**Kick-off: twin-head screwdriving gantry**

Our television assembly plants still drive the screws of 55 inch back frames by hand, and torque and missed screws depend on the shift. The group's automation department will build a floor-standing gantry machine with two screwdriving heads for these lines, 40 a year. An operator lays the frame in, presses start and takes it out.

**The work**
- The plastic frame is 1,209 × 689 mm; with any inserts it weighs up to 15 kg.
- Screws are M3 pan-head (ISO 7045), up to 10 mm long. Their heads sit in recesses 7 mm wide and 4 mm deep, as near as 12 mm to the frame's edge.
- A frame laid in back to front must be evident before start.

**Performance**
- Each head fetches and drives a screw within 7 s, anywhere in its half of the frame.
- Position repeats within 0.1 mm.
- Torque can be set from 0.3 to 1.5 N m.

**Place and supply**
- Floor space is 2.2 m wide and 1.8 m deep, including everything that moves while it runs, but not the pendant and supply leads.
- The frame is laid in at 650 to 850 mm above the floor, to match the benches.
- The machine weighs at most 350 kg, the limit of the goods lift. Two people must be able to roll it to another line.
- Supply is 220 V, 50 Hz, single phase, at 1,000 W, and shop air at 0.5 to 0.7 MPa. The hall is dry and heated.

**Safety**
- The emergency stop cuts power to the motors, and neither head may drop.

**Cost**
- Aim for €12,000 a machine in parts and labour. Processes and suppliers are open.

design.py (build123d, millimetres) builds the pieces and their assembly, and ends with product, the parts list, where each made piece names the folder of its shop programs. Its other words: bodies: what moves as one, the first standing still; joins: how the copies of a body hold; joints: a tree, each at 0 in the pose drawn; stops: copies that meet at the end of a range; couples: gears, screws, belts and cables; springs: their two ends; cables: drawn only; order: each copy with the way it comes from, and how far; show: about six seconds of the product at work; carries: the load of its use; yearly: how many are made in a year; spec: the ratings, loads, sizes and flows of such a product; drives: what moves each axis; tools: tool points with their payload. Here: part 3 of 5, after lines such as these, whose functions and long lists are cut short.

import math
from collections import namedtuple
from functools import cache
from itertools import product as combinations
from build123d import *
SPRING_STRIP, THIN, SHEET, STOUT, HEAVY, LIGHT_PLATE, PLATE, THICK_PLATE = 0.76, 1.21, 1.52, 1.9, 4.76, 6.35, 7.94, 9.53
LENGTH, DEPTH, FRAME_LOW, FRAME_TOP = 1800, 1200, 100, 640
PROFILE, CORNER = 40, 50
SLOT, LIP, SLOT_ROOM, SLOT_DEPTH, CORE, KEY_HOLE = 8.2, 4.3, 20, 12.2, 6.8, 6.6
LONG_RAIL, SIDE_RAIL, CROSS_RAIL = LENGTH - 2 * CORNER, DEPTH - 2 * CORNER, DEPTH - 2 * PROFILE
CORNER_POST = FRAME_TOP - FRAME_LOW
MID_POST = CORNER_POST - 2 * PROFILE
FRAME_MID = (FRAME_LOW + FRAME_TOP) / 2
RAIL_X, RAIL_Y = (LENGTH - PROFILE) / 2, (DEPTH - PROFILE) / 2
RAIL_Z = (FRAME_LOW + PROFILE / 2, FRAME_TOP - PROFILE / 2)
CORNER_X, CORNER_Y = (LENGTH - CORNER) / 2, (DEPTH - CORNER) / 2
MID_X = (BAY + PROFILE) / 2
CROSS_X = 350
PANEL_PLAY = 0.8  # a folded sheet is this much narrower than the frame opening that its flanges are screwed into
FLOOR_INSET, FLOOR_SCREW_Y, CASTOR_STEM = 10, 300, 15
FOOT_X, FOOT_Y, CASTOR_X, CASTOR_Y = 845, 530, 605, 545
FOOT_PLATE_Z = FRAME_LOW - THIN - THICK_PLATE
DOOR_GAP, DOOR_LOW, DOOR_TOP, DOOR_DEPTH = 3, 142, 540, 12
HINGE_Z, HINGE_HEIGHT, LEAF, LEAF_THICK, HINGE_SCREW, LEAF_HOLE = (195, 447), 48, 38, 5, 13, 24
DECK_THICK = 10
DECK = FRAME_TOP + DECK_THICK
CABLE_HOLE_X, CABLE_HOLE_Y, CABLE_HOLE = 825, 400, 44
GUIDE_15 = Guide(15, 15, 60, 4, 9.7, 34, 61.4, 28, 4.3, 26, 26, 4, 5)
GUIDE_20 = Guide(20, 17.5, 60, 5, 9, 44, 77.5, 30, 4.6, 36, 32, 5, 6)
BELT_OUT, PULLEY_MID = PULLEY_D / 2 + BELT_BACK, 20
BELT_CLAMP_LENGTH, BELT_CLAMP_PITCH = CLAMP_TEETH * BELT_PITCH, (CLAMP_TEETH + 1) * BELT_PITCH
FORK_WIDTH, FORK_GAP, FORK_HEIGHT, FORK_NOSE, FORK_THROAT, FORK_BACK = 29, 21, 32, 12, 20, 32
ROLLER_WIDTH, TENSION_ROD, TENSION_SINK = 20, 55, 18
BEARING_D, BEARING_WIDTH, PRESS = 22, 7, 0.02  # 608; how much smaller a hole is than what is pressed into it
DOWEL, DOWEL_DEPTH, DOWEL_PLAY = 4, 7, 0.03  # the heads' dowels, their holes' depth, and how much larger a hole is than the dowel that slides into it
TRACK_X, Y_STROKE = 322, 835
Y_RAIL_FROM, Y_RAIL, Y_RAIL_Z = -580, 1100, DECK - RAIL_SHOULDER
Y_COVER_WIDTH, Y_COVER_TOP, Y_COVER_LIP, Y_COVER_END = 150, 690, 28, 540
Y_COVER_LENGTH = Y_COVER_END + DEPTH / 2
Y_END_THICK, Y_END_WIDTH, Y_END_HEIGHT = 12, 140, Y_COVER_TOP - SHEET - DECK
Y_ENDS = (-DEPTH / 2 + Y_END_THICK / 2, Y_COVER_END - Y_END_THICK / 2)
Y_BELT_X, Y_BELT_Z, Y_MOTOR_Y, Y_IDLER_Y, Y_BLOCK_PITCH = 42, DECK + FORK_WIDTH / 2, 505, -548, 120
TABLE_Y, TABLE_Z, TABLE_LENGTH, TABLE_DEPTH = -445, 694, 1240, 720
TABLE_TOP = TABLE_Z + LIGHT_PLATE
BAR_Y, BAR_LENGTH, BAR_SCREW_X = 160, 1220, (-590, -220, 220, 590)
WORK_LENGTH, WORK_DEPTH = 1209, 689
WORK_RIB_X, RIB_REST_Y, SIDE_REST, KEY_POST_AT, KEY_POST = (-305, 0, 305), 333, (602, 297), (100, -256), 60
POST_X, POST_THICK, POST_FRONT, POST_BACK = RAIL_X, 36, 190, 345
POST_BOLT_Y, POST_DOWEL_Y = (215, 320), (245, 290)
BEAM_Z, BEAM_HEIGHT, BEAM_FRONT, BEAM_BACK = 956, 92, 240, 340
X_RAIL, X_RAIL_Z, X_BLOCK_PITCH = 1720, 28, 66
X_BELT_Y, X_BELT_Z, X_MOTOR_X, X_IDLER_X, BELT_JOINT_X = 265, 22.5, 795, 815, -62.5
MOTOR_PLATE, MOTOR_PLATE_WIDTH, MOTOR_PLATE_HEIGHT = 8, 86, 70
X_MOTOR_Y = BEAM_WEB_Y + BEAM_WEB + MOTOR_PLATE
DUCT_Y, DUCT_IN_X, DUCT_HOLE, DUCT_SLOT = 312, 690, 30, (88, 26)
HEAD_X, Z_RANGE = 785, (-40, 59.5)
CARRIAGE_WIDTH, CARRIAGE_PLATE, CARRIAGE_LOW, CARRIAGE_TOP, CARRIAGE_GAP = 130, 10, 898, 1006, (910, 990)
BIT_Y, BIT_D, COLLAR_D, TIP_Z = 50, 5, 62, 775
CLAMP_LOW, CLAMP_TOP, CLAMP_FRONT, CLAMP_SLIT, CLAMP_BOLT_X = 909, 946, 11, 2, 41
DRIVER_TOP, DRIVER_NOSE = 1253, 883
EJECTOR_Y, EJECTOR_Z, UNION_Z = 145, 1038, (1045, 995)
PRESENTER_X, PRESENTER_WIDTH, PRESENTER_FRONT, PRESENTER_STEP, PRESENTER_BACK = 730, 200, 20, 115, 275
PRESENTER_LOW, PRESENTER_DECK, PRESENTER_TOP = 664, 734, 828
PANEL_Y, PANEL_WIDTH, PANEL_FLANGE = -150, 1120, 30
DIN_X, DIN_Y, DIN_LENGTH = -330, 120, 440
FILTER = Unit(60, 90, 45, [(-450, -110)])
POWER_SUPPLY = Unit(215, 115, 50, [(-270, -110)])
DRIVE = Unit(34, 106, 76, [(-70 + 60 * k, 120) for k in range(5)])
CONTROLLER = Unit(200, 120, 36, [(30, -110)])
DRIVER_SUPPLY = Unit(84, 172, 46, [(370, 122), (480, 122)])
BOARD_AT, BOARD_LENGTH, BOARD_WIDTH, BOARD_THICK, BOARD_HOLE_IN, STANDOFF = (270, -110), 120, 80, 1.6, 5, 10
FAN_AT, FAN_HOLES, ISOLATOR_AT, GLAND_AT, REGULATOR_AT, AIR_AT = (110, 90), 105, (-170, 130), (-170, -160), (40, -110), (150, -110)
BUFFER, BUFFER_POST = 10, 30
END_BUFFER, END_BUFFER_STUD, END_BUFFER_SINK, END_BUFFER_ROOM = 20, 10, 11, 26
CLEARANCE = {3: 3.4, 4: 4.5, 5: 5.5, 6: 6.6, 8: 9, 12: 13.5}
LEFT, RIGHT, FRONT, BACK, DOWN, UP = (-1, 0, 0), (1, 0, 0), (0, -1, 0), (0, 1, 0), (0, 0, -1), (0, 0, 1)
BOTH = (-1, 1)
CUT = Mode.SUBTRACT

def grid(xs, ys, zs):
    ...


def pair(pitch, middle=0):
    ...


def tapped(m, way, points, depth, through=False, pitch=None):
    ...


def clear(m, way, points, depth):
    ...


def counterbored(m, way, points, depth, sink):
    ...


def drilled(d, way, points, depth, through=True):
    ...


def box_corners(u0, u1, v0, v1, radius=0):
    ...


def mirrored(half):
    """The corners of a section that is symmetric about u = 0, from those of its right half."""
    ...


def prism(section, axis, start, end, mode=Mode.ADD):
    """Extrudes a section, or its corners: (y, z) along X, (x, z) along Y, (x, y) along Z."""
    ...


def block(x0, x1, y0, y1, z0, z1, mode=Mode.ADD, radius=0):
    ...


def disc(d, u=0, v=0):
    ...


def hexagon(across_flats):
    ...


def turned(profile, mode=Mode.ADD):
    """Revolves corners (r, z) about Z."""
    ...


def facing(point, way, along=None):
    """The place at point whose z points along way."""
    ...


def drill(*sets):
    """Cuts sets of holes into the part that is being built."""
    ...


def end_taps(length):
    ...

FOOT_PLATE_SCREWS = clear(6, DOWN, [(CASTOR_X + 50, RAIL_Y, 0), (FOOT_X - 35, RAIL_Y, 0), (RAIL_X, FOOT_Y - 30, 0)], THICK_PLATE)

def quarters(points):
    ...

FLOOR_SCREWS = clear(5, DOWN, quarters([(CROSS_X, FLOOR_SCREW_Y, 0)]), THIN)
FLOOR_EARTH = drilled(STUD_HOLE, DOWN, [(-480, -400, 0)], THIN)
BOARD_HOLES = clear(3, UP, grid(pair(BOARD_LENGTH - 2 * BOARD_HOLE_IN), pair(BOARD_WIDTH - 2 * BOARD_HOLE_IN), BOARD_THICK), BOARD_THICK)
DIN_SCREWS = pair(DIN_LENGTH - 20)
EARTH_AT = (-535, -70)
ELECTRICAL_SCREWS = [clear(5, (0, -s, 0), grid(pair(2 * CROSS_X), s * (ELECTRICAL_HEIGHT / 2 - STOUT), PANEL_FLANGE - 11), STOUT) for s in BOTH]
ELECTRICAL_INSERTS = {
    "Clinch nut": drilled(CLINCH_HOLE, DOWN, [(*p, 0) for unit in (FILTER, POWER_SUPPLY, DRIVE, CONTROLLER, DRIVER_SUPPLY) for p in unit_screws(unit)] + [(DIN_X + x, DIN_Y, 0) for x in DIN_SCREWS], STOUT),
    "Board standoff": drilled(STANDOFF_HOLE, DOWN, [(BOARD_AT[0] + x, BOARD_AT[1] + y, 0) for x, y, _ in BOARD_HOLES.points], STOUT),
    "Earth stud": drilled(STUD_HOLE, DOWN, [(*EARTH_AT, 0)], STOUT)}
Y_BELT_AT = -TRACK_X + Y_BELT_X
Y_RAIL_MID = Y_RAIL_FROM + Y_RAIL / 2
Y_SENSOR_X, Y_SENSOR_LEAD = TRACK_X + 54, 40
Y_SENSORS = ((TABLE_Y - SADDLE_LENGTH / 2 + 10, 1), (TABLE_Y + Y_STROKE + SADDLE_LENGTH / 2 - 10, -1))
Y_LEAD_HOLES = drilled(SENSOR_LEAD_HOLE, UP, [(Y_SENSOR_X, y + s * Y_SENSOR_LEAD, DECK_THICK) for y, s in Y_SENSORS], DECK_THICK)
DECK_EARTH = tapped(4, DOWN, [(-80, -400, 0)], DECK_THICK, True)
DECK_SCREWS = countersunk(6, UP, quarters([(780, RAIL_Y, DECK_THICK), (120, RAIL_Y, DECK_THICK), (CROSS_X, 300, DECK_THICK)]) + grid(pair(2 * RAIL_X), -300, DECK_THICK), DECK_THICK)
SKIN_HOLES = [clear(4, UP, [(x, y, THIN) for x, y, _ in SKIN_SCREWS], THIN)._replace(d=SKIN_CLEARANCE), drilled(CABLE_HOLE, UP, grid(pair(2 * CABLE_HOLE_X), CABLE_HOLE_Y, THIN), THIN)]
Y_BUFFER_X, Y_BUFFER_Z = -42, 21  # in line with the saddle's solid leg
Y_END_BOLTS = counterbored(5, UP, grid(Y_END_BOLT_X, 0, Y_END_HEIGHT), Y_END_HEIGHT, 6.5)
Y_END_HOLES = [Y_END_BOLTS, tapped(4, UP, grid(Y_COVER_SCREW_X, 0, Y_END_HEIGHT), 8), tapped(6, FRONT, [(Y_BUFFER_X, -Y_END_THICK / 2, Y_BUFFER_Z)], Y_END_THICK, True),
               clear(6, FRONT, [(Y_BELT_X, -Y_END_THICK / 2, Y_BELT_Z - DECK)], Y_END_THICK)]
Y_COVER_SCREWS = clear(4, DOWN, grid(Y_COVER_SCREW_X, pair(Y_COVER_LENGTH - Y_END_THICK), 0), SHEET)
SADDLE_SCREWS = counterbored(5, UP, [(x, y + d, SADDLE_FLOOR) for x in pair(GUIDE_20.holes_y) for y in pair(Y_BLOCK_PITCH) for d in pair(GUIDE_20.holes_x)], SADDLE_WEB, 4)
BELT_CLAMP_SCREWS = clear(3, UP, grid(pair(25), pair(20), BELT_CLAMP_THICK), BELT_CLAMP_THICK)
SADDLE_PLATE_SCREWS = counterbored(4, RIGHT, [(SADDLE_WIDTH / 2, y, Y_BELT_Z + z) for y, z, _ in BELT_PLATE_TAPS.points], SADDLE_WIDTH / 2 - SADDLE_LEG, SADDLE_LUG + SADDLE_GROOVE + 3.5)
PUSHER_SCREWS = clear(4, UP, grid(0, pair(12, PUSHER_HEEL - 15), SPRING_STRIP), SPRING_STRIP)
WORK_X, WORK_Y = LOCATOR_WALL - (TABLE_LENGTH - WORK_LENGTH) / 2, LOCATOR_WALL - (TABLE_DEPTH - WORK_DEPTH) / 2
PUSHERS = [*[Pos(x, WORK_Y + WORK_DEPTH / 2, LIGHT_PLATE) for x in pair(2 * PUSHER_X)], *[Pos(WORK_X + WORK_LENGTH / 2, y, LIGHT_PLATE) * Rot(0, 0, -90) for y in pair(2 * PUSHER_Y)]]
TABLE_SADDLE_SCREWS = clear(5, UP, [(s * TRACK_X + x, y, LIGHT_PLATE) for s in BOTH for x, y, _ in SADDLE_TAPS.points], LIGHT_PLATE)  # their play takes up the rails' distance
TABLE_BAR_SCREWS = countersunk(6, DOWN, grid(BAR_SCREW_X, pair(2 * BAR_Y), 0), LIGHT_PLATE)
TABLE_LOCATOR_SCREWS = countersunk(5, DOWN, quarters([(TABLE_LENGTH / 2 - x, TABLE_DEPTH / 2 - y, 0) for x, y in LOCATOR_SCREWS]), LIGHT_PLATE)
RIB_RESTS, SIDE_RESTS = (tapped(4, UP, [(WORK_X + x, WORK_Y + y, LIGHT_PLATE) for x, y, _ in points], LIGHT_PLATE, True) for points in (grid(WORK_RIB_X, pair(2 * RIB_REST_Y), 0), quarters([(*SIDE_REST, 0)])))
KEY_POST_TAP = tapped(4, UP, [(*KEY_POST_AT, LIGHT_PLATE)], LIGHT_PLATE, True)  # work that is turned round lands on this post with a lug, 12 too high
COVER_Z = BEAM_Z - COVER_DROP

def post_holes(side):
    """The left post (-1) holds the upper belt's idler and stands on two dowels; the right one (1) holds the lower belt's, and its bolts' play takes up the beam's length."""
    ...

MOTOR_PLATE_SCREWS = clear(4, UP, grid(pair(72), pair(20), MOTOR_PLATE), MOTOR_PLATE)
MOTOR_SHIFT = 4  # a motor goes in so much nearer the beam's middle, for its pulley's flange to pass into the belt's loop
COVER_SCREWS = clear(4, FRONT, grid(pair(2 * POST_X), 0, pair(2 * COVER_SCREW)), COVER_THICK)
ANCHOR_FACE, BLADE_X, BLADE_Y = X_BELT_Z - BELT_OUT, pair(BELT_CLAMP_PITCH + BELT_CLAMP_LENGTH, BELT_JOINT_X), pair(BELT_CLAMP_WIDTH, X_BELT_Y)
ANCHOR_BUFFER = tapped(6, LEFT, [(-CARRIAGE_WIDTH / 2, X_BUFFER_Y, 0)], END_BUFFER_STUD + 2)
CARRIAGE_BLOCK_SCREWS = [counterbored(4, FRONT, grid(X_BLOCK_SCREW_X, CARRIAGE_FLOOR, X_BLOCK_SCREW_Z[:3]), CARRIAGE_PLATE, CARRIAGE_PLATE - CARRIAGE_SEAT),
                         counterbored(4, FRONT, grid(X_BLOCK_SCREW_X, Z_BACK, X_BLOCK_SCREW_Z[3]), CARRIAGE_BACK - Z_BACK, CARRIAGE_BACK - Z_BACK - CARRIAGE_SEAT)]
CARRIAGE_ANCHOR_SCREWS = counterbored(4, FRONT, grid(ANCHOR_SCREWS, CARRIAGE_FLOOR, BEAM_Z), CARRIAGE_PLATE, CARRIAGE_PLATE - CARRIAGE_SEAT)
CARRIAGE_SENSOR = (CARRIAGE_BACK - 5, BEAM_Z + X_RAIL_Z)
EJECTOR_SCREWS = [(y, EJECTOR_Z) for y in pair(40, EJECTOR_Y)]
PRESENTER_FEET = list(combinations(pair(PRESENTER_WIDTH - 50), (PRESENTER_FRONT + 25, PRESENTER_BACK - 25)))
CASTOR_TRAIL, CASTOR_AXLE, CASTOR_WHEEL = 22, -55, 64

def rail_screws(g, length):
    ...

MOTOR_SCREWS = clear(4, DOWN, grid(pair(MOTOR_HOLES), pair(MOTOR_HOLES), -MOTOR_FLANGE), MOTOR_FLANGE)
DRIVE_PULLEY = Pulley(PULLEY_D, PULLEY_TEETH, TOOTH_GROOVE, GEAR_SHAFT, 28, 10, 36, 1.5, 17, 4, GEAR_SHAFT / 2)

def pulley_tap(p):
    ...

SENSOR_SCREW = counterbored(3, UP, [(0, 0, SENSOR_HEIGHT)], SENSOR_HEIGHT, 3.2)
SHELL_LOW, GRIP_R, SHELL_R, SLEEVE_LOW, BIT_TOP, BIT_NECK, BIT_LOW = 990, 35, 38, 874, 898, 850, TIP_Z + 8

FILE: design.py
@cache
def make_driver_collar():
    with BuildPart() as collar:
        turned([(0, SHELL_LOW), (GRIP_R, SHELL_LOW), (GRIP_R, CLAMP_TOP + 20), (COLLAR_D / 2, CLAMP_TOP + 16), (COLLAR_D / 2, CLAMP_LOW - 2), (6.55, CLAMP_LOW - 2), (6.55, CLAMP_TOP), (14, CLAMP_TOP), (14, CLAMP_TOP + 20), (0, CLAMP_TOP + 20)])
    return collar.part


@cache
def make_driver_nut():
    with BuildPart() as nut:
        turned([(6.55, CLAMP_LOW - 2), (26, CLAMP_LOW - 2), (26, CLAMP_LOW - 13), (19, CLAMP_LOW - 16), (17, DRIVER_NOSE), (6.55, DRIVER_NOSE)])
    return nut.part


@cache
def make_driver_plug():
    with BuildPart() as plug:
        turned([(3.1, DRIVER_TOP), (16, DRIVER_TOP), (16, DRIVER_TOP + 6), (14, DRIVER_TOP + 6), (14, DRIVER_TOP + 10), (17, DRIVER_TOP + 10), (17, DRIVER_TOP + 20), (7, DRIVER_TOP + 24), (3.1, DRIVER_TOP + 24)])
    return plug.part


def bit_shank(gap):
    """The 5 mm shank with its half-moon end."""
    with BuildPart(mode=Mode.PRIVATE) as shank:
        prism(disc(BIT_D + 2 * gap), "Z", BIT_NECK, BIT_TOP)
        block(0.5 + gap, BIT_D, -BIT_D, BIT_D, BIT_TOP - 6, BIT_TOP, CUT)
    return shank.part


@cache
def make_driver_spindle():
    with BuildPart() as spindle:
        turned([(0, SLEEVE_LOW), (6.5, SLEEVE_LOW), (6.5, CLAMP_TOP + 0.05), (13.7, CLAMP_TOP + 0.05), (13.7, CLAMP_TOP + 19.95), (0, CLAMP_TOP + 19.95)])
        add(bit_shank(0.02), mode=CUT)
    return spindle.part


@cache
def make_bit():
    with BuildPart() as bit:
        turned([(0, BIT_LOW), (0.5, BIT_LOW), (1.6, BIT_LOW + 3), (1.6, BIT_NECK - 3), (BIT_D / 2, BIT_NECK), (0, BIT_NECK)])
        for x, y in combinations(BOTH, BOTH):
            block(x * 0.45, x * 3, y * 0.45, y * 3, BIT_LOW, BIT_LOW + 4, CUT)
        add(bit_shank(0))
    return bit.part


@cache
def make_elbow():
    with BuildPart() as elbow:
        prism(disc(5), "Z", -4, 0)
        prism(hexagon(8), "Z", 0, 5)
        prism(disc(8), "Z", 5, 12)
        prism(disc(10, 0, 12), "X", -5, 16)
        prism(disc(2.5), "Z", -4, 12, CUT)
        prism(disc(6, 0, 12), "X", 0, 16, CUT)
    return elbow.part


EJECTOR_THICK, UNION_THICK = 21, 14
EJECTOR_HOLES = clear(4, UP, [(y - EJECTOR_Y, 0, EJECTOR_THICK) for y, _ in EJECTOR_SCREWS], EJECTOR_THICK)
UNION_HOLE = clear(3, UP, [(0, 0, UNION_THICK)], UNION_THICK)


@cache
def make_ejector():
    with BuildPart() as ejector:
        block(-32, 32, -27, 27, 0, EJECTOR_THICK, radius=3)
        block(-12, 12, -9, 9, EJECTOR_THICK - 1, EJECTOR_THICK, CUT, 1)  # the switch's display
        for x in pair(36):
            prism(disc(11, x, EJECTOR_THICK / 2), "Y", -35, 35)
        drill(EJECTOR_HOLES)
    return ejector.part


@cache
def make_union():
    with BuildPart() as union:
        block(-9, 9, -14, 14, 0, UNION_THICK, radius=2)
        prism(disc(12, 0, UNION_THICK / 2), "Y", -22, 22)
        drill(UNION_HOLE)
    return union.part


# ------------------------------------------------------------------ bought: presenter, and the work
HOPPER = (-70, 70, PRESENTER_STEP + 25, PRESENTER_BACK - 25)
DISPLAY, DISPLAY_BEZEL = (15, 80, 782, 810), 4
PRESENTER_TAPS = tapped(4, DOWN, [(*p, PRESENTER_LOW) for p in PRESENTER_FEET], 8)


@cache
def make_presenter_case():
    with BuildPart() as case:
        prism([(PRESENTER_FRONT, PRESENTER_LOW), (PRESENTER_BACK, PRESENTER_LOW), (PRESENTER_BACK, PRESENTER_TOP, 8), (PRESENTER_STEP, PRESENTER_TOP, 8), (PRESENTER_STEP, PRESENTER_DECK, 2),
               (PRESENTER_FRONT, PRESENTER_DECK, 5)], "X", *pair(PRESENTER_WIDTH))
        block(*HOPPER, PRESENTER_DECK, PRESENTER_TOP, CUT, 3)
        block(HOPPER[0] - 6, HOPPER[1] + 6, HOPPER[2] - 6, HOPPER[3] + 6, PRESENTER_TOP - 3, PRESENTER_TOP, CUT, 3)
        block(-12, 12, PRESENTER_STEP - 3, HOPPER[2], PRESENTER_DECK, PRESENTER_DECK + 24, CUT)
        block(-18, 18, PRESENTER_FRONT, PRESENTER_FRONT + 14, PRESENTER_DECK - 26, PRESENTER_DECK, CUT)
        block(-42, 42, PRESENTER_FRONT + 14, PRESENTER_STEP - 4, PRESENTER_DECK - 4, PRESENTER_DECK, CUT)
        prism(box_corners(*(edge + s * DISPLAY_BEZEL for edge, s in zip(DISPLAY, BOTH * 2)), 3), "Y", PRESENTER_STEP - 1.5, PRESENTER_STEP)
        prism(box_corners(*DISPLAY, 1), "Y", PRESENTER_STEP - 1.5, PRESENTER_STEP + 2, CUT)
        drill(PRESENTER_TAPS, drilled(7, FRONT, grid((-34, 0, 34), PRESENTER_FRONT, PRESENTER_LOW + 24), 1.5))
    return case.part


@cache
def make_presenter_rail():
    """Escapement plate and disc with the pick-up notch, light beam, slotted rail and brush."""
    z = PRESENTER_DECK
    with BuildPart() as rail:
        block(-41.8, 41.8, PRESENTER_FRONT + 14.2, PRESENTER_STEP - 4.2, z - 4, z - 2)
        prism(disc(40, 0, BIT_Y + 19), "Z", z - 2, z)
        prism(disc(3.4, 0, BIT_Y), "Z", z - 4, z, CUT)
        for s in BOTH:
            block(s * 24, s * 34, BIT_Y - 5, BIT_Y + 5, z - 2, z + 1)
        block(-6, 6, BIT_Y + 36, HOPPER[3] - 2, z, z + 12)
        block(-1.6, 1.6, BIT_Y + 36, HOPPER[3] - 2, z + 3, z + 12, CUT)
        block(-20, 20, HOPPER[2] + 2, HOPPER[2] + 8, z + 12, z + 60)
        block(-4, 4, HOPPER[2] + 8, HOPPER[2] + 60, z + 30, z + 56)
    return rail.part


@cache
def make_presenter_lid():
    with BuildPart() as lid:
        block(HOPPER[0] - 5.8, HOPPER[1] + 5.8, HOPPER[2] - 5.8, HOPPER[3] + 5.8, PRESENTER_TOP - 3, PRESENTER_TOP, radius=3)
    return lid.part


@cache
def make_presenter_display():
    with BuildPart() as display:
        prism(box_corners(DISPLAY[0] + 0.1, DISPLAY[1] - 0.1, DISPLAY[2] + 0.1, DISPLAY[3] - 0.1, 1), "Y", PRESENTER_STEP - 0.5, PRESENTER_STEP + 2)
    return display.part


@cache
def make_presenter_foot():
    with BuildPart() as foot:
        block(-24, 24, -24, 24, DECK + PLATE, PRESENTER_LOW, radius=3)
        prism(disc(CLEARANCE[4]), "Z", DECK + PLATE, PRESENTER_LOW, CUT)
    return foot.part


WORK_Z = TABLE_TOP + PROFILE


@cache
def make_work():
    """A television's back frame, which lies on the two bars and the ten rests."""
    x, y, rim, high, skirt = WORK_LENGTH / 2, WORK_DEPTH / 2, 24, 20, BUFFER - PROFILE
    with BuildPart() as work:
        block(-x, x, -y, y, skirt, high, radius=3)
        block(rim - x, x - rim, rim - y, y - 70, skirt, high, CUT, 8)
        block(4 - x, x - 4, 4 - y, y - 4, skirt, high - 6, CUT)
        block(rim - x, x - rim, -y, rim - y, skirt, high - 12, CUT)
        for rib in WORK_RIB_X:
            block(*pair(20, rib), 2 - y, y - 2, high - 12, high)
            block(*pair(4, rib), 2 - y, y - 2, 0, high)
        for s in BOTH:
            block(-x, x, *pair(PROFILE + 30, s * BAR_Y), skirt, 0, CUT)
            block(s * (x - 70), s * (x - 2), -y + 60, y - 60, high - 12, high - 6)
            for middle in (-250, 0):
                block(s * (x - 58), s * (x - 30), *pair(110, middle + 20), high - 12, high, CUT, 6)
            block(s * (x - 4), s * x, -100, 100, -8, 4, CUT)
            for u in (100, 210, 460):  # lugs on the rear rim
                block(*pair(34, s * u), y - 120, y - 60, high - 12, high - 2, radius=6)
        bosses = [(u, v) for u in (-x + 12, *WORK_RIB_X, x - 12) for v in (-y + 12, -110, 110, y - 30)]
        for p in bosses:
            prism(disc(10, *p), "Z", 4, high)
        drill(*[drilled(d, UP, [(*p, high) for p in bosses], depth) for d, depth in ((7, 4), (2.5, 14))])
    return work.part


# ------------------------------------------------------------------ bought: electrics and air
def unit_ears(unit):
    return clear(4, UP, grid(0, pair(unit.height + 12), 2), 2)


def boxed(unit, fins=0):
    """A case on a base with two ears, and a terminal strip along its lower front edge."""
    w, h, d = unit[:3]
    with BuildPart() as case:
        block(*pair(min(w, 30)), *pair(h + 24), 0, 2, radius=3)
        block(*pair(w), *pair(h), 0, d, radius=2)
        block(*pair(w - 8), -h / 2, 14 - h / 2, d - 12, d, CUT)
        for k in range(fins):
            block(*pair(w - 14), *pair(3, h / 2 - 10 - 7 * k), d - 2, d, CUT)
        drill(unit_ears(unit))
    return case.part


@cache
def make_filter():
    return boxed(FILTER)


@cache
def make_power_supply():
    return boxed(POWER_SUPPLY, 10)


@cache
def make_drive():
    return boxed(DRIVE, 5)


@cache
def make_controller():
    return boxed(CONTROLLER)


@cache
def make_driver_supply():
    return boxed(DRIVER_SUPPLY, 6)


DIN_HOLES = clear(4, UP, grid(DIN_SCREWS, 0, 1), 1)
DIN_DEVICES = {"Breaker": (-184, 36, 72), "Contactor": (-138, 45, 86), "Motor contactor": (-88, 45, 86), "Safety relay": (-48, 23, 110), "Control supply": (-6, 40, 110),
               "Presenter supply": (44, 40, 100), "Terminal strip": (110, 72, 46), "Earth bar": (176, 48, 46)}  # x, width, depth
DIN_DEVICE_HEIGHT = 86


@cache
def make_din_rail():
    """EN 60715, 35 x 7.5."""
    with BuildPart() as rail:
        prism(mirrored([(13.5, 0), (13.5, 6.5), (17.5, 6.5), (17.5, 7.5), (12.5, 7.5), (12.5, 1)]), "X", *pair(DIN_LENGTH))
        drill(DIN_HOLES)
    return rail.part


@cache
def make_din_device(name):
    _, width, depth = DIN_DEVICES[name]
    h = DIN_DEVICE_HEIGHT / 2
    with BuildPart() as device:
        prism(mirrored([(22, depth), (22, depth - 16), (h, depth - 16), (h, 4), (17.6, 4), (17, 6.5), (17.55, 6.5), (17.55, 7.5)]), "X", *pair(width))
    return device.part


FAN_TAPS = tapped(4, DOWN, grid(pair(FAN_HOLES), pair(FAN_HOLES), 0), 10)
ISOLATOR_TAPS = tapped(4, DOWN, grid(pair(48), 0, 0), 7)
REGULATOR_TAPS = tapped(4, DOWN, grid(pair(28), 0, 0), 7)


@cache
def make_fan():
    with BuildPart() as fan:
        block(-60, 60, -60, 60, 0, 25, radius=5)
        prism(disc(114), "Z", 0, 25, CUT)
        prism(disc(42), "Z", 2, 25)
        with PolarLocations(0, 7):
            with Locations(Pos(39, 0, 13) * Rot(35, 0, 0)):
                Box(40, 22, 1.5)
        drill(FAN_TAPS)
    return fan.part


@cache
def make_isolator():
    with BuildPart() as isolator:
        block(-32, 32, -32, 32, 0, 10, radius=4)
        prism(disc(48), "Z", 10, 18)
        block(-6, 6, -26, 26, 18, 32, radius=4)
        prism(disc(31), "Z", -45, 0)
        drill(ISOLATOR_TAPS)
    return isolator.part


@cache
def make_regulator():
    with BuildPart() as regulator:
        block(-21, 21, -21, 21, 0, 44, radius=3)
        prism(disc(34, 0, 24), "Y", -90, 21)
        prism(disc(28, 0, 24), "Y", 21, 60)
        prism(disc(38), "Z", 44, 60)
        prism(disc(14, 0, 24), "X", -34, 34)
        drill(REGULATOR_TAPS)
    return regulator.part


@cache
def make_gland():
    with BuildPart() as gland:
        turned([(4.5, -8), (8, -8), (8, 0), (7.6, 3.5), (7.6, 5.5), (10.6, 5.5), (10.6, 19), (7.6, 25), (4.5, 25)])
        prism(hexagon(19), "Z", 0, 3.5)
        prism(disc(9), "Z", -8, 25, CUT)
    return gland.part


def panel_part(thread, body, head):
    """A part that is screwed into the fascia: its body and thread lie below z = 0, the corners of its head above."""
    with BuildPart() as part:
        turned([(0, -body), (thread / 2 - 1, -body), (thread / 2 - 1, -8), (thread / 2, -8), (thread / 2, 0), *head])
    return part.part


@cache
def make_stop_base():
    return panel_part(22, 38, [(27, 0), (27, 1.5), (13, 2), (13, 12), (0, 12)])


@cache
def make_stop_knob():
    with BuildPart() as knob:
        turned([(0, 12), (9, 12), (9, 18), (19, 19), (19, 29, 5), (0, 32)])
    return knob.part


@cache
def make_button():
    return panel_part(16, 26, [(13, 0), (13, 4), (11, 5), (11, 10, 2), (0, 10)])


@cache
def make_start_button():
    return panel_part(22, 30, [(15, 0), (15, 6), (12, 7), (12, 5), (0, 5)])


@cache
def make_socket():
    return panel_part(16, 16, [(10, 0), (10, 3), (7, 3), (7, 10), (0, 10)])


@cache
def make_plug():
    with BuildPart() as plug:
        turned([(7, 3), (10, 3), (10, 16), (8, 18), (8, 42), (4.5, 56), (0, 56), (0, 10), (7, 10)])
    return plug.part


@cache
def make_mains_plug():
    with BuildPart() as plug:
        block(-24, 24, -18, 18, 0, 22, radius=8)
        prism(disc(14, 0, 11), "X", 24, 44)
        for y, z in ((-7, 7), (7, 7), (0, 16)):
            block(-42, -24, *pair(1.5, y), *pair(6.4, z))
    return plug.part


@cache
def make_keypad():
    with BuildPart() as keypad:
        block(-76, 76, -11, 11, 0, 1.2, radius=2)
        for k in range(-2, 3):
            block(*pair(20, 28 * k), -7, 7, 1.2, 1.8, radius=2)
    return keypad.part


@cache
def make_pendant():
    with BuildPart() as pendant:
        block(-105, 105, -70, 70, 0, 32, radius=14)
        chamfer(pendant.edges().group_by(Axis.Z)[-1], 3)
        block(-77, 77, -43, 43, 30.5, 32, CUT, 1)  # 7 inch touch screen
    return pendant.part


# ------------------------------------------------------------------ where each copy stands, in the order of assembly
AT, BODIES, JOINS, SCREWS = {}, {"frame": []}, [], {}
STANDARD = {"Cap": "ISO4762", "Button": "ISO7380", "Countersunk": "ISO10642", "Set": "ISO4026"}
HOME, THREADED = Location(), {"in_place": "threaded"}
AXIS_DRIVE = ("Axis motor", "Axis rotor", "Drive pulley")


def point(place, p=(0, 0, 0)):
    return [round(v, 3) for v in (place * Pos(*p)).position]


def heading(place, way=UP):
    return [round(b - a, 4) + 0.0 for a, b in zip(place.position, (place * Pos(*way)).position)]


def lay(name, places, body="frame"):
    """Adds copies of a piece to a body, and gives their names."""
    places = places if isinstance(places, list) else [places]
    first = len(AT.setdefault(name, [])) + 1
    AT[name] += places
    copies = [f"{name}-{first + k}" for k in range(len(places))]
    BODIES.setdefault(body, []).extend(copies)
    return copies


def put(copies, way=None, travel=0, then=()):
    """A step: the copies come from that way, and before that along the moves in then."""
    if then:
        return [{"put": copies, "path": [[travel * v for v in way], *map(list, then)]}]
    return [{"put": copies, "from": list(way), "travel": travel} if way else {"put": copies}]


def group(name, steps, way, travel, then=()):
    return [{"group": name, "steps": steps}, *put(["@" + name], way, travel, then)]


def join(first, others, how):
    JOINS.extend([a, b, how] for a in first for b in others)


def seats(holes, on, lift=0):
    """Where the heads of the screws in these holes bear."""
    return [on * facing(p, holes.way) * Pos(0, 0, lift - holes.sink) for p in holes.points]


def screw(kind, length, holes, on, body="frame", lift=0, then=()):
    """Screws in a set of holes of the piece at on, and the step that drives them."""
    name, places = f"{kind} screw M{holes.screw}x{length}", seats(holes, on, lift)
    SCREWS[name] = (kind, holes.screw, length)
    return put(lay(name, places, body), heading(places[0]), length + holes.sink + 2, then)


def t_nuts(holes, on, grip, along, body="frame"):
    """Hammer nuts under these holes, in a slot that runs along that way."""
    steps = []
    for seat in seats(holes, on, holes.sink - grip):
        way = heading(seat)
        copies = lay(f"T-nut M{holes.screw}", facing(point(seat), way, along), body)
        steps.append({**put(copies, way, 10)[0], "turn": {"at": point(seat), "axis": way, "angle": 90}})
    return steps


def only(holes, test):
    return holes._replace(points=[p for p in holes.points if test(*p)])


def earth_lug(place, body="frame"):
    """A toothed ring terminal and its nut on a stud."""
    return put(lay("Earth lug", place, body), heading(place), 12) + put(lay("Nut M4", place * Pos(0, 0, 1), body), heading(place), 12)


def stud_place(hole, on):
    return on * facing(hole.points[0], -Vector(hole.way))


def earthed(sheet, hole, on, body="frame"):
    """A sheet with its earth stud pressed in."""
    place = stud_place(hole, on)
    stud = lay("Earth stud", place, body)
    join(stud, sheet, "press")
    return put(sheet) + put(stud, heading(place, DOWN), 12) + earth_lug(place * Pos(0, 0, THIN), body)


def dowelled(plate, holes, on, body):
    """Dowels that are pressed into these holes."""
    places = seats(holes, on, -DOWEL_DEPTH)
    dowels = lay("Dowel", places, body)
    join(dowels, plate, "press")
    return put(dowels, heading(places[0]), 10)


def framing(name, place, length):
    """A member with a joint screw in each end; the heads slide into the slots of the members that it meets."""
    copies = lay(name, place)
    return copies, put(copies) + [step for taps in end_taps(length) for step in screw("Button", 20, taps, place, lift=LIP)]


FLOOR = Pos(0, 0, FRAME_LOW - THIN)

def cabinet():
    steps, strips = [], []
    long_rail = {(s, z): framing("Long rail", facing((0, s * RAIL_Y, z), RIGHT, BACK), LONG_RAIL) for s in BOTH for z in RAIL_Z}
    mid_post = {}
    for s, side in zip(BOTH, ("front", "rear")):
        ladder = list(long_rail[s, RAIL_Z[0]][1])
        for t in BOTH:
            mid_post[t, s], own = framing("Mid post", Pos(t * MID_X, s * RAIL_Y, FRAME_MID), MID_POST)
            ladder += group(f"{side} post {t + 2}", own, (t, 0, 0), LENGTH // 2)
        ladder += group(f"{side} top rail", long_rail[s, RAIL_Z[1]][1], RIGHT, LENGTH)
        steps += ladder if s < 0 else group("rear frame", ladder, BACK, 50)
    for k, (t, z) in enumerate(combinations(BOTH, RAIL_Z)):
        steps += group(f"cross rail {k + 1}", framing("Cross rail", facing((t * CROSS_X, 0, z), BACK, LEFT), CROSS_RAIL)[1], (t, 0, 0), LENGTH // 2)
    for turn, (t, s) in enumerate(((-1, -1), (1, -1), (1, 1), (-1, 1))):
        corner = lay("Corner post", Pos(t * CORNER_X, s * CORNER_Y, FRAME_MID) * Rot(0, 0, 90 * turn))
        steps += put(corner, UP, CORNER_POST)
        strips.append((corner, CORNER_POST, (t * LENGTH / 2, s * CORNER_Y, FRAME_MID), (t, 0, 0), UP))
        if s > 0:
            strips.append((corner, CORNER_POST, (t * CORNER_X, DEPTH / 2, FRAME_MID), BACK, UP))
        else:
            mid_post[2 * t, s] = corner
    for t, side in zip(BOTH, ("left", "right")):
        low, top = (framing("Side rail", facing((t * RAIL_X, 0, z), BACK, LEFT), SIDE_RAIL) for z in RAIL_Z)
        middle = framing("Mid post", Pos(t * RAIL_X, 0, FRAME_MID), MID_POST)
        steps += group(f"{side} frame", low[1] + group(f"{side} post", middle[1], FRONT, DEPTH // 2) + group(f"{side} top rail", top[1], FRONT, DEPTH), UP, CORNER_POST)
        strips += [(rail[0], SIDE_RAIL, (t * LENGTH / 2, 0, z), (t, 0, 0), BACK) for rail, z in zip((low, top), RAIL_Z)]
        strips += [(middle[0], MID_POST, (t * LENGTH / 2, 0, FRAME_MID), (t, 0, 0), UP)]
    strips.append((long_rail[-1, RAIL_Z[0]][0], LONG_RAIL, (0, -DEPTH / 2, RAIL_Z[0]), FRONT, RIGHT))
    low, high = pair(HINGE_HEIGHT + 2, HINGE_Z[0]), pair(HINGE_HEIGHT + 2, HINGE_Z[1])
    for key, x in ((-2, -CORNER_X), (-1, -MID_X), (1, MID_X), (2, CORNER_X)):  # on the front the strips stop at the hinges
        bottom = FRAME_LOW + PROFILE * (abs(key) == 1)
        for z0, z1 in ((bottom, DOOR_TOP),) if key == 1 else ((bottom, low[0]), (low[1], high[0]), (high[1], DOOR_TOP + 2)):
            strips.append((mid_post[key, -1], round(z1 - z0), (x, -DEPTH / 2, (z0 + z1) / 2), FRONT, UP))
    trim = []
    for holder, length, at, way, along in strips:
        copies = lay(f"Slot strip {length}", facing(at, way, along))
        join(copies, holder, "snap")
        trim += put(copies, way, 8)

    steps += t_nuts(FLOOR_SCREWS, FLOOR, THIN, BACK)
    fitted = []
    for t, s in combinations(BOTH, BOTH):
        under = FOOT_PLATE_SCREWS._replace(points=[(t * x, s * y, FOOT_PLATE_Z) for x, y, _ in FOOT_PLATE_SCREWS.points])
        steps += t_nuts(only(under, lambda x, y, z: abs(y) == RAIL_Y), HOME, THICK_PLATE + THIN, RIGHT) + t_nuts(only(under, lambda x, y, z: abs(x) == RAIL_X), HOME, THICK_PLATE + THIN, BACK)
        place = facing((0, 0, FOOT_PLATE_Z + THICK_PLATE * (t != s)), UP if t == s else DOWN, (t, 0, 0))
        fitted += put(lay("Foot plate", place), DOWN, 20) + screw("Button", 20, under, HOME)
    steps += group("floor", earthed(lay("Floor", FLOOR), FLOOR_EARTH, FLOOR), DOWN, 20) + screw("Button", 8, FLOOR_SCREWS, FLOOR) + fitted
    for t, s in combinations(BOTH, BOTH):
        place = facing((t * CASTOR_X, s * CASTOR_Y, FOOT_PLATE_Z), UP, (t, 0, 0))
        steps += put(lay("Castor fork", place) + lay("Castor wheel", place * facing((CASTOR_TRAIL, 0, CASTOR_AXLE), BACK)), DOWN, CASTOR_STEM + 5)
    for k, (x, y, _) in enumerate(quarters([(FOOT_X, FOOT_Y, 0)])):
        steps += group(f"foot {k + 1}", put(lay("Levelling foot", Pos(x, y, 0))) + put(lay("Lock nut M12", Pos(x, y, FOOT_PLATE_Z - 6)), UP, 45), DOWN, 40)
    return steps, trim


ELECTRICAL = facing((0, PANEL_Y, FRAME_MID), FRONT, RIGHT)
ON_PLATE = ELECTRICAL * Pos(0, 0, STOUT)
UNITS = {"Mains filter": FILTER, "Motor supply": POWER_SUPPLY, "Stepper drive": DRIVE, "Motion controller": CONTROLLER, "Driver supply": DRIVER_SUPPLY}


BOARD = ELECTRICAL * Pos(*BOARD_AT, STANDOFF)
FRAME_EARTH_X = (-790, -220, -120, 790)  # the second lug from the right takes the frame's earth, the others the doors' straps
STRAP_RISE, STRAP_OUT = 75, 40  # each strap stands in a slack bow behind its door, which lets the door open fully


def electrics():
    plate = lay("Electrical plate", ELECTRICAL)
    own = put(plate)
    for name, holes in ELECTRICAL_INSERTS.items():
        inserts = lay(name, [ELECTRICAL * facing(p, DOWN if name == "Clinch nut" else UP) for p in holes.points])
        join(inserts, plate, "press")
        own += put(inserts, BACK, 12)
    steps = [step for holes in ELECTRICAL_SCREWS for step in t_nuts(holes, ELECTRICAL, STOUT + PANEL_PLAY / 2, BACK)]
    steps += group("electrical plate", own, LEFT, LENGTH)
    steps += [step for holes in ELECTRICAL_SCREWS for step in screw("Button", 10, holes, ELECTRICAL)]
    for name, unit in UNITS.items():
        for at in unit.places:
            steps += put(lay(name, ON_PLATE * Pos(*at)), FRONT, 100) + screw("Button", 6, unit_ears(unit), ON_PLATE * Pos(*at))
    din = ON_PLATE * Pos(DIN_X, DIN_Y)
    rail = lay("DIN rail", din)
    steps += put(rail, FRONT, 20) + screw("Button", 6, DIN_HOLES, din)
    for name, (x, _, _) in DIN_DEVICES.items():
        device = lay(name, din * Pos(x, 0))
        join(device, rail, "snap")
        steps += put(device, FRONT, 120)
    lugs = clear(5, UP, grid(FRAME_EARTH_X, -RAIL_Y, FRAME_LOW + PROFILE + 1), 1)
    steps += earth_lug(ON_PLATE * Pos(*EARTH_AT)) + t_nuts(lugs, HOME, 1, RIGHT) + put(lay("Frame lug", seats(lugs, HOME, -1)), UP, 10) + screw("Button", 8, lugs, HOME)
    return steps + put(lay("IO board", BOARD), FRONT, 20) + screw("Cap", 6, BOARD_HOLES, BOARD)


def deck():
    plate, skin, steps = Pos(0, 0, FRAME_TOP), Pos(0, 0, DECK), []
    steps += t_nuts(only(DECK_SCREWS, lambda x, y, z: abs(y) == RAIL_Y), plate, DECK_THICK, RIGHT) + t_nuts(only(DECK_SCREWS, lambda x, y, z: abs(y) != RAIL_Y), plate, DECK_THICK, BACK)
    base = lay("Deck plate", plate)
    face = Pos(Y_BELT_AT, Y_MOTOR_Y, FRAME_TOP)
    own = put(base) + group("y motor", motor(AXIS_DRIVE, face, DRIVE_PULLEY, Y_BELT_Z - PULLEY_MID - FRAME_TOP, "frame", "y rotor"), DOWN, 60) + screw("Cap", 14, MOTOR_SCREWS, face)
    own += put(lay("Earth lug", seats(DECK_EARTH, plate)), DOWN, 10) + screw("Button", 8, DECK_EARTH, plate, lift=1)
    steps += group("deck", own, UP, 190) + screw("Countersunk", 20, DECK_SCREWS, plate)
    cover = lay("Deck skin", skin)
    steps += put(cover, UP, 20) + screw("Button", 8, SKIN_HOLES[0], skin)
    grommets = lay("Deck grommet", [Pos(s * CABLE_HOLE_X, CABLE_HOLE_Y, DECK + THIN) for s in BOTH])
    dowels = lay("Post dowel", [Pos(*p) for p in grid(-POST_X, POST_DOWEL_Y, DECK - 8)])
    join(grommets, cover, "snap")
    join(dowels, base, "press")
    bushes = lay("Sensor grommet", seats(Y_LEAD_HOLES, plate))
    join(bushes, base, "snap")
    return steps + put(grommets + bushes, UP, 15) + put(dowels, UP, 12)


def bearing(place, inner_body, outer_body):
    return lay("Bearing inner ring", place, inner_body), lay("Bearing outer ring", place, outer_body)


def idler(axis, place):
    """Roller, two bearings, spacers and pin in their fork, and the nut that locks the tension bolt or rod in it."""
    roller = lay("Idler roller", place, f"{axis} idler")
    steps, inner_rings = put(roller), []
    for z in (-BEARING_WIDTH, 0):
        inner, outer = bearing(place * Pos(0, 0, z), "frame", f"{axis} idler")
        join(outer, roller, "press")
        steps += put(inner + outer, heading(place), 20)
        inner_rings += inner
    for way in (UP, DOWN):
        steps += put(lay("Idler spacer", place * facing((0, 0, way[2] * BEARING_WIDTH), way)), heading(place, way), 6)
    fork, pin, nut = lay("Idler fork", place), lay("Idler pin", place * Pos(0, 0, -14)), lay("Lock nut M6", place * facing((FORK_BACK, 0, 0), RIGHT, UP))
    join(pin, fork + inner_rings, "press")
    return put(fork) + group(f"{axis} roller", steps, heading(place, LEFT), 40) + put(pin, heading(place), 32) + put(nut, heading(place, RIGHT), 5)


def motor(names, place, pulley, out, body, rotor_body):
    """A motor with its pulley, which a set screw holds on the keyed or flatted shaft."""
    hub = place * Pos(0, 0, out)
    steps = put(lay(names[0], place, body) + lay(names[1], place, rotor_body)) + put(lay(names[2], hub, rotor_body), heading(place), 35)
    return steps + set_screw(pulley, hub, rotor_body)


def set_screw(pulley, hub, body):
    length = {4: 8, 3: 5}[pulley.screw]
    return screw("Set", length, pulley_tap(pulley), hub, body, pulley.tip + length - pulley.hub_d / 2)


def sensor(place, body="frame"):
    return put(lay("Proximity sensor", place, body), heading(place), 10) + screw("Cap", 10, SENSOR_SCREW, place, body)


def buffer(place, body="frame", tall=False):
    """A rubber buffer, with or without a post under it."""
    steps = put(lay("Buffer post", place, body), heading(place), 10) if tall else []
    return steps + put(lay("Buffer", place * Pos(0, 0, BUFFER_POST * tall), body), heading(place), 10)


def end_buffer(place, body="frame"):
    return put(lay("End buffer", place, body), heading(place), END_BUFFER_STUD + END_BUFFER_SINK + 2)


def belt_loop(axis, name, place, fork, joint_place, body):
    """On the bench the open belt is led round its idler, and each of its ends is clamped beside joint_place."""
    own = idler(axis, fork)
    if name == "X belt":
        own += put(lay("Tension rod", fork * facing((FORK_THROAT + TENSION_ROD, 0, 0), RIGHT)), heading(fork, RIGHT), 20)
    steps = group(f"{axis} idler", own, heading(fork), 40) + [{"put": lay(name, place), **THREADED}]
    for u in pair(BELT_CLAMP_PITCH):
        clamp = joint_place * Pos(u, 0, 0)
        steps += put(lay("Belt clamp", clamp, body), heading(clamp), 5, [[40 * v for v in heading(clamp, BACK)]]) + screw("Cap", 12, BELT_CLAMP_SCREWS, clamp, body)
    return steps


def y_axis():
    steps = []
    for s in BOTH:
        rail = facing((s * TRACK_X, Y_RAIL_MID, Y_RAIL_Z), UP, BACK)
        steps += put(lay("Y rail", rail), UP, 20) + screw("Cap", 16, rail_screws(GUIDE_20, Y_RAIL), rail)
        for y in pair(Y_BLOCK_PITCH, TABLE_Y)[::-1]:
            steps += put(lay("Y block", facing((s * TRACK_X, y, Y_RAIL_Z), UP, BACK), "table"), FRONT, 250)
    for y, s in Y_SENSORS:
        steps += sensor(facing((Y_SENSOR_X, y, DECK), UP, (0, s, 0)))
    at = (Y_BELT_AT + BELT_OUT, TABLE_Y, Y_BELT_Z)
    own = put(lay("Belt plate", facing(at, RIGHT, BACK), "table"))
    own += belt_loop("y", "Y belt", *(facing((Y_BELT_AT, y, Y_BELT_Z), UP, FRONT) for y in (Y_MOTOR_Y, Y_IDLER_Y)), facing(at, LEFT, BACK), "table")
    steps += group("y belt", own, UP, 40)
    for s in BOTH:
        for y, way in zip(Y_ENDS, (BACK, FRONT)):
            end = Pos(s * TRACK_X, y, DECK)
            own = put(lay("Y end block", end)) + end_buffer(end * facing((Y_BUFFER_X, way[1] * Y_END_THICK / 2, Y_BUFFER_Z), way))
            steps += group(f"y end {len(AT['Y end block'])}", own, UP, 50) + screw("Cap", 40, Y_END_BOLTS, end)
    steps += screw("Cap", 30, Y_END_HOLES[-1], Pos(-TRACK_X, Y_ENDS[0], DECK))
    for s in BOTH:
        saddle = Pos(s * TRACK_X, TABLE_Y, 0)
        steps += put(lay("Y saddle", saddle, "table"), UP, 50) + screw("Button", 10, SADDLE_SCREWS, saddle, "table")
        if s < 0:
            steps += screw("Cap", 8, SADDLE_PLATE_SCREWS, saddle, "table")
    for s in BOTH:
        cover = facing((s * TRACK_X, Y_COVER_END - Y_COVER_LENGTH / 2, Y_COVER_TOP), DOWN, RIGHT)
        steps += put(lay("Y cover", cover), UP, 30) + screw("Button", 8, Y_COVER_SCREWS, cover)
    return steps


def table():
    plate = Pos(0, TABLE_Y, TABLE_Z)
    steps = put(lay("Table plate", plate, "table"))
    for t, s in combinations(BOTH, BOTH):
        place = facing((t * TABLE_LENGTH / 2, TABLE_Y + s * TABLE_DEPTH / 2, TABLE_TOP), UP, (-s, 0, 0))
        steps += put(lay("Left locator" if t == s else "Right locator", place, "table"), UP, 20)
    steps += screw("Countersunk", 16, TABLE_LOCATOR_SCREWS, plate, "table")
    bars = []
    for s in BOTH:
        bar = lay("Support bar", facing((0, TABLE_Y + s * BAR_Y, TABLE_TOP + PROFILE / 2), RIGHT, BACK), "table")
        steps += group(f"bar {s + 2}", put(bar) + t_nuts(only(TABLE_BAR_SCREWS, lambda x, y, z: y == s * BAR_Y), plate, LIGHT_PLATE, RIGHT, "table"), UP, 80)
        bars += bar
    steps += screw("Countersunk", 16, TABLE_BAR_SCREWS, plate, "table")
    rests = [step for holes in (RIB_RESTS, SIDE_RESTS) for seat in seats(holes, plate) for step in buffer(seat, "table", holes is RIB_RESTS)]
    rests += put(lay("Key post", seats(KEY_POST_TAP, plate), "table"), UP, 10)
    for place in PUSHERS:
        rests += put(lay("Pusher", plate * place, "table"), UP, 10) + screw("Button", 8, PUSHER_SCREWS, plate * place, "table")
    work = lay("Work", Pos(WORK_X, TABLE_Y + WORK_Y, WORK_Z), "table")
    join(work, bars + [copy for copy in BODIES["table"] if copy.startswith("Buffer-")], "rests")
    return group("table", steps + rests, UP, 30) + screw("Button", 16, TABLE_SADDLE_SCREWS, plate, "table"), put(work, UP, 70)


HEADS = ((1, -1), (2, 1))  # number, side


def gantry():
    beam = Pos(0, 0, BEAM_Z)
    bar, grommets = lay("Beam", beam), lay("Duct grommet", [facing((x, BEAM_BACK, BEAM_Z), BACK) for x in pair(2 * DUCT_IN_X)])
    join(grommets, bar, "snap")
    steps = put(bar) + put(grommets, BACK, 10)
    for z in pair(2 * X_RAIL_Z, BEAM_Z):
        rail = facing((0, BEAM_FRONT, z), FRONT, RIGHT)
        steps += put(lay("X rail", rail), FRONT, 20) + screw("Cap", 16, rail_screws(GUIDE_15, X_RAIL), rail)
    drives = {k: beam * Rot(0, 90 - 90 * s, 0) for k, s in HEADS}  # the left drive is the right one turned over
    for k, s in HEADS:  # each belt slides into the beam as a closed loop, idler first, and its pulley then enters the loop from behind
        body, anchor = f"carriage {k}", drives[k] * Pos(HEAD_X, 0, 0)
        own = put(lay("Belt anchor", anchor, body)) + (end_buffer(seats(ANCHOR_BUFFER, anchor)[0], body) if k == 1 else [])
        own += belt_loop(f"x{k}", "X belt", *(drives[k] * facing((x, X_BELT_Y, X_BELT_Z), BACK, LEFT) for x in (X_MOTOR_X, -X_IDLER_X)), anchor * Pos(BELT_JOINT_X, X_BELT_Y, ANCHOR_FACE), body)
        steps += group(f"x{k} belt", own, (s, 0, 0), LENGTH)
    for k, s in HEADS:
        plate, place = drives[k] * facing((X_MOTOR_X, X_MOTOR_Y - MOTOR_PLATE, X_BELT_Z), BACK, RIGHT), drives[k] * facing((X_MOTOR_X, X_MOTOR_Y, X_BELT_Z), FRONT, RIGHT)
        own = motor(AXIS_DRIVE, place, DRIVE_PULLEY, X_MOTOR_Y - X_BELT_Y - PULLEY_MID, "frame", f"x{k} rotor") + put(lay("Motor plate", plate), FRONT, 45) + screw("Cap", 12, MOTOR_SCREWS, place)
        steps += group(f"x{k} motor", own, (0, 0, -s), MOTOR_SHIFT, [(0, 100, 0)]) + screw("Cap", 12, MOTOR_PLATE_SCREWS, plate)
    for k, s in HEADS:
        head, body = Pos(s * HEAD_X, 0, 0), f"carriage {k}"
        own = put(lay("X carriage", head, body))
        for x in pair(X_BLOCK_PITCH):
            own += put(lay("Block 15", [head * facing((x, BEAM_FRONT, z), FRONT, RIGHT) for z in pair(2 * X_RAIL_Z, BEAM_Z)], body), (math.copysign(1, x), 0, 0), 70)
        own += [step for holes in CARRIAGE_BLOCK_SCREWS for step in screw("Cap", 10, holes, head, body)]
        steps += group(body, own, (s, 0, 0), 170) + screw("Cap", 16, CARRIAGE_ANCHOR_SCREWS, head, body)
        if k == 1:  # the sensor that sees the other head
            steps += sensor(head * facing((CARRIAGE_WIDTH / 2, *CARRIAGE_SENSOR), RIGHT, UP), body)
    for name, s in zip(("Left post", "Right post"), BOTH):
        place, inward, holes = Pos(s * POST_X, 0, 0), (-s, 0, 0), post_holes(s)
        own = put(lay(name, place)) + end_buffer(seats(holes[2], place)[0]) + sensor(place * facing(holes[3].points[0], inward, UP))
        steps += group(name.lower(), own, (s, 0, 0), 40) + screw("Cap", 40, holes[0], place) + put(lay("Nylon nut M6", seats(holes[1], place)), (s, 0, 0), 22)
    cover = Pos(0, POST_FRONT, COVER_Z)
    steps += put(lay("Beam cover", cover), FRONT, 20) + screw("Button", 16, COVER_SCREWS, cover)
    for k, s in HEADS:
        steps += z_slide(k, s) + tool_head(k, s)
    bolts = counterbored(8, DOWN, grid(pair(2 * POST_X), POST_BOLT_Y, FRAME_TOP - PROFILE), PROFILE, SLOT_DEPTH)
    return group("gantry", steps, UP, 200) + screw("Cap", 55, bolts, HOME)
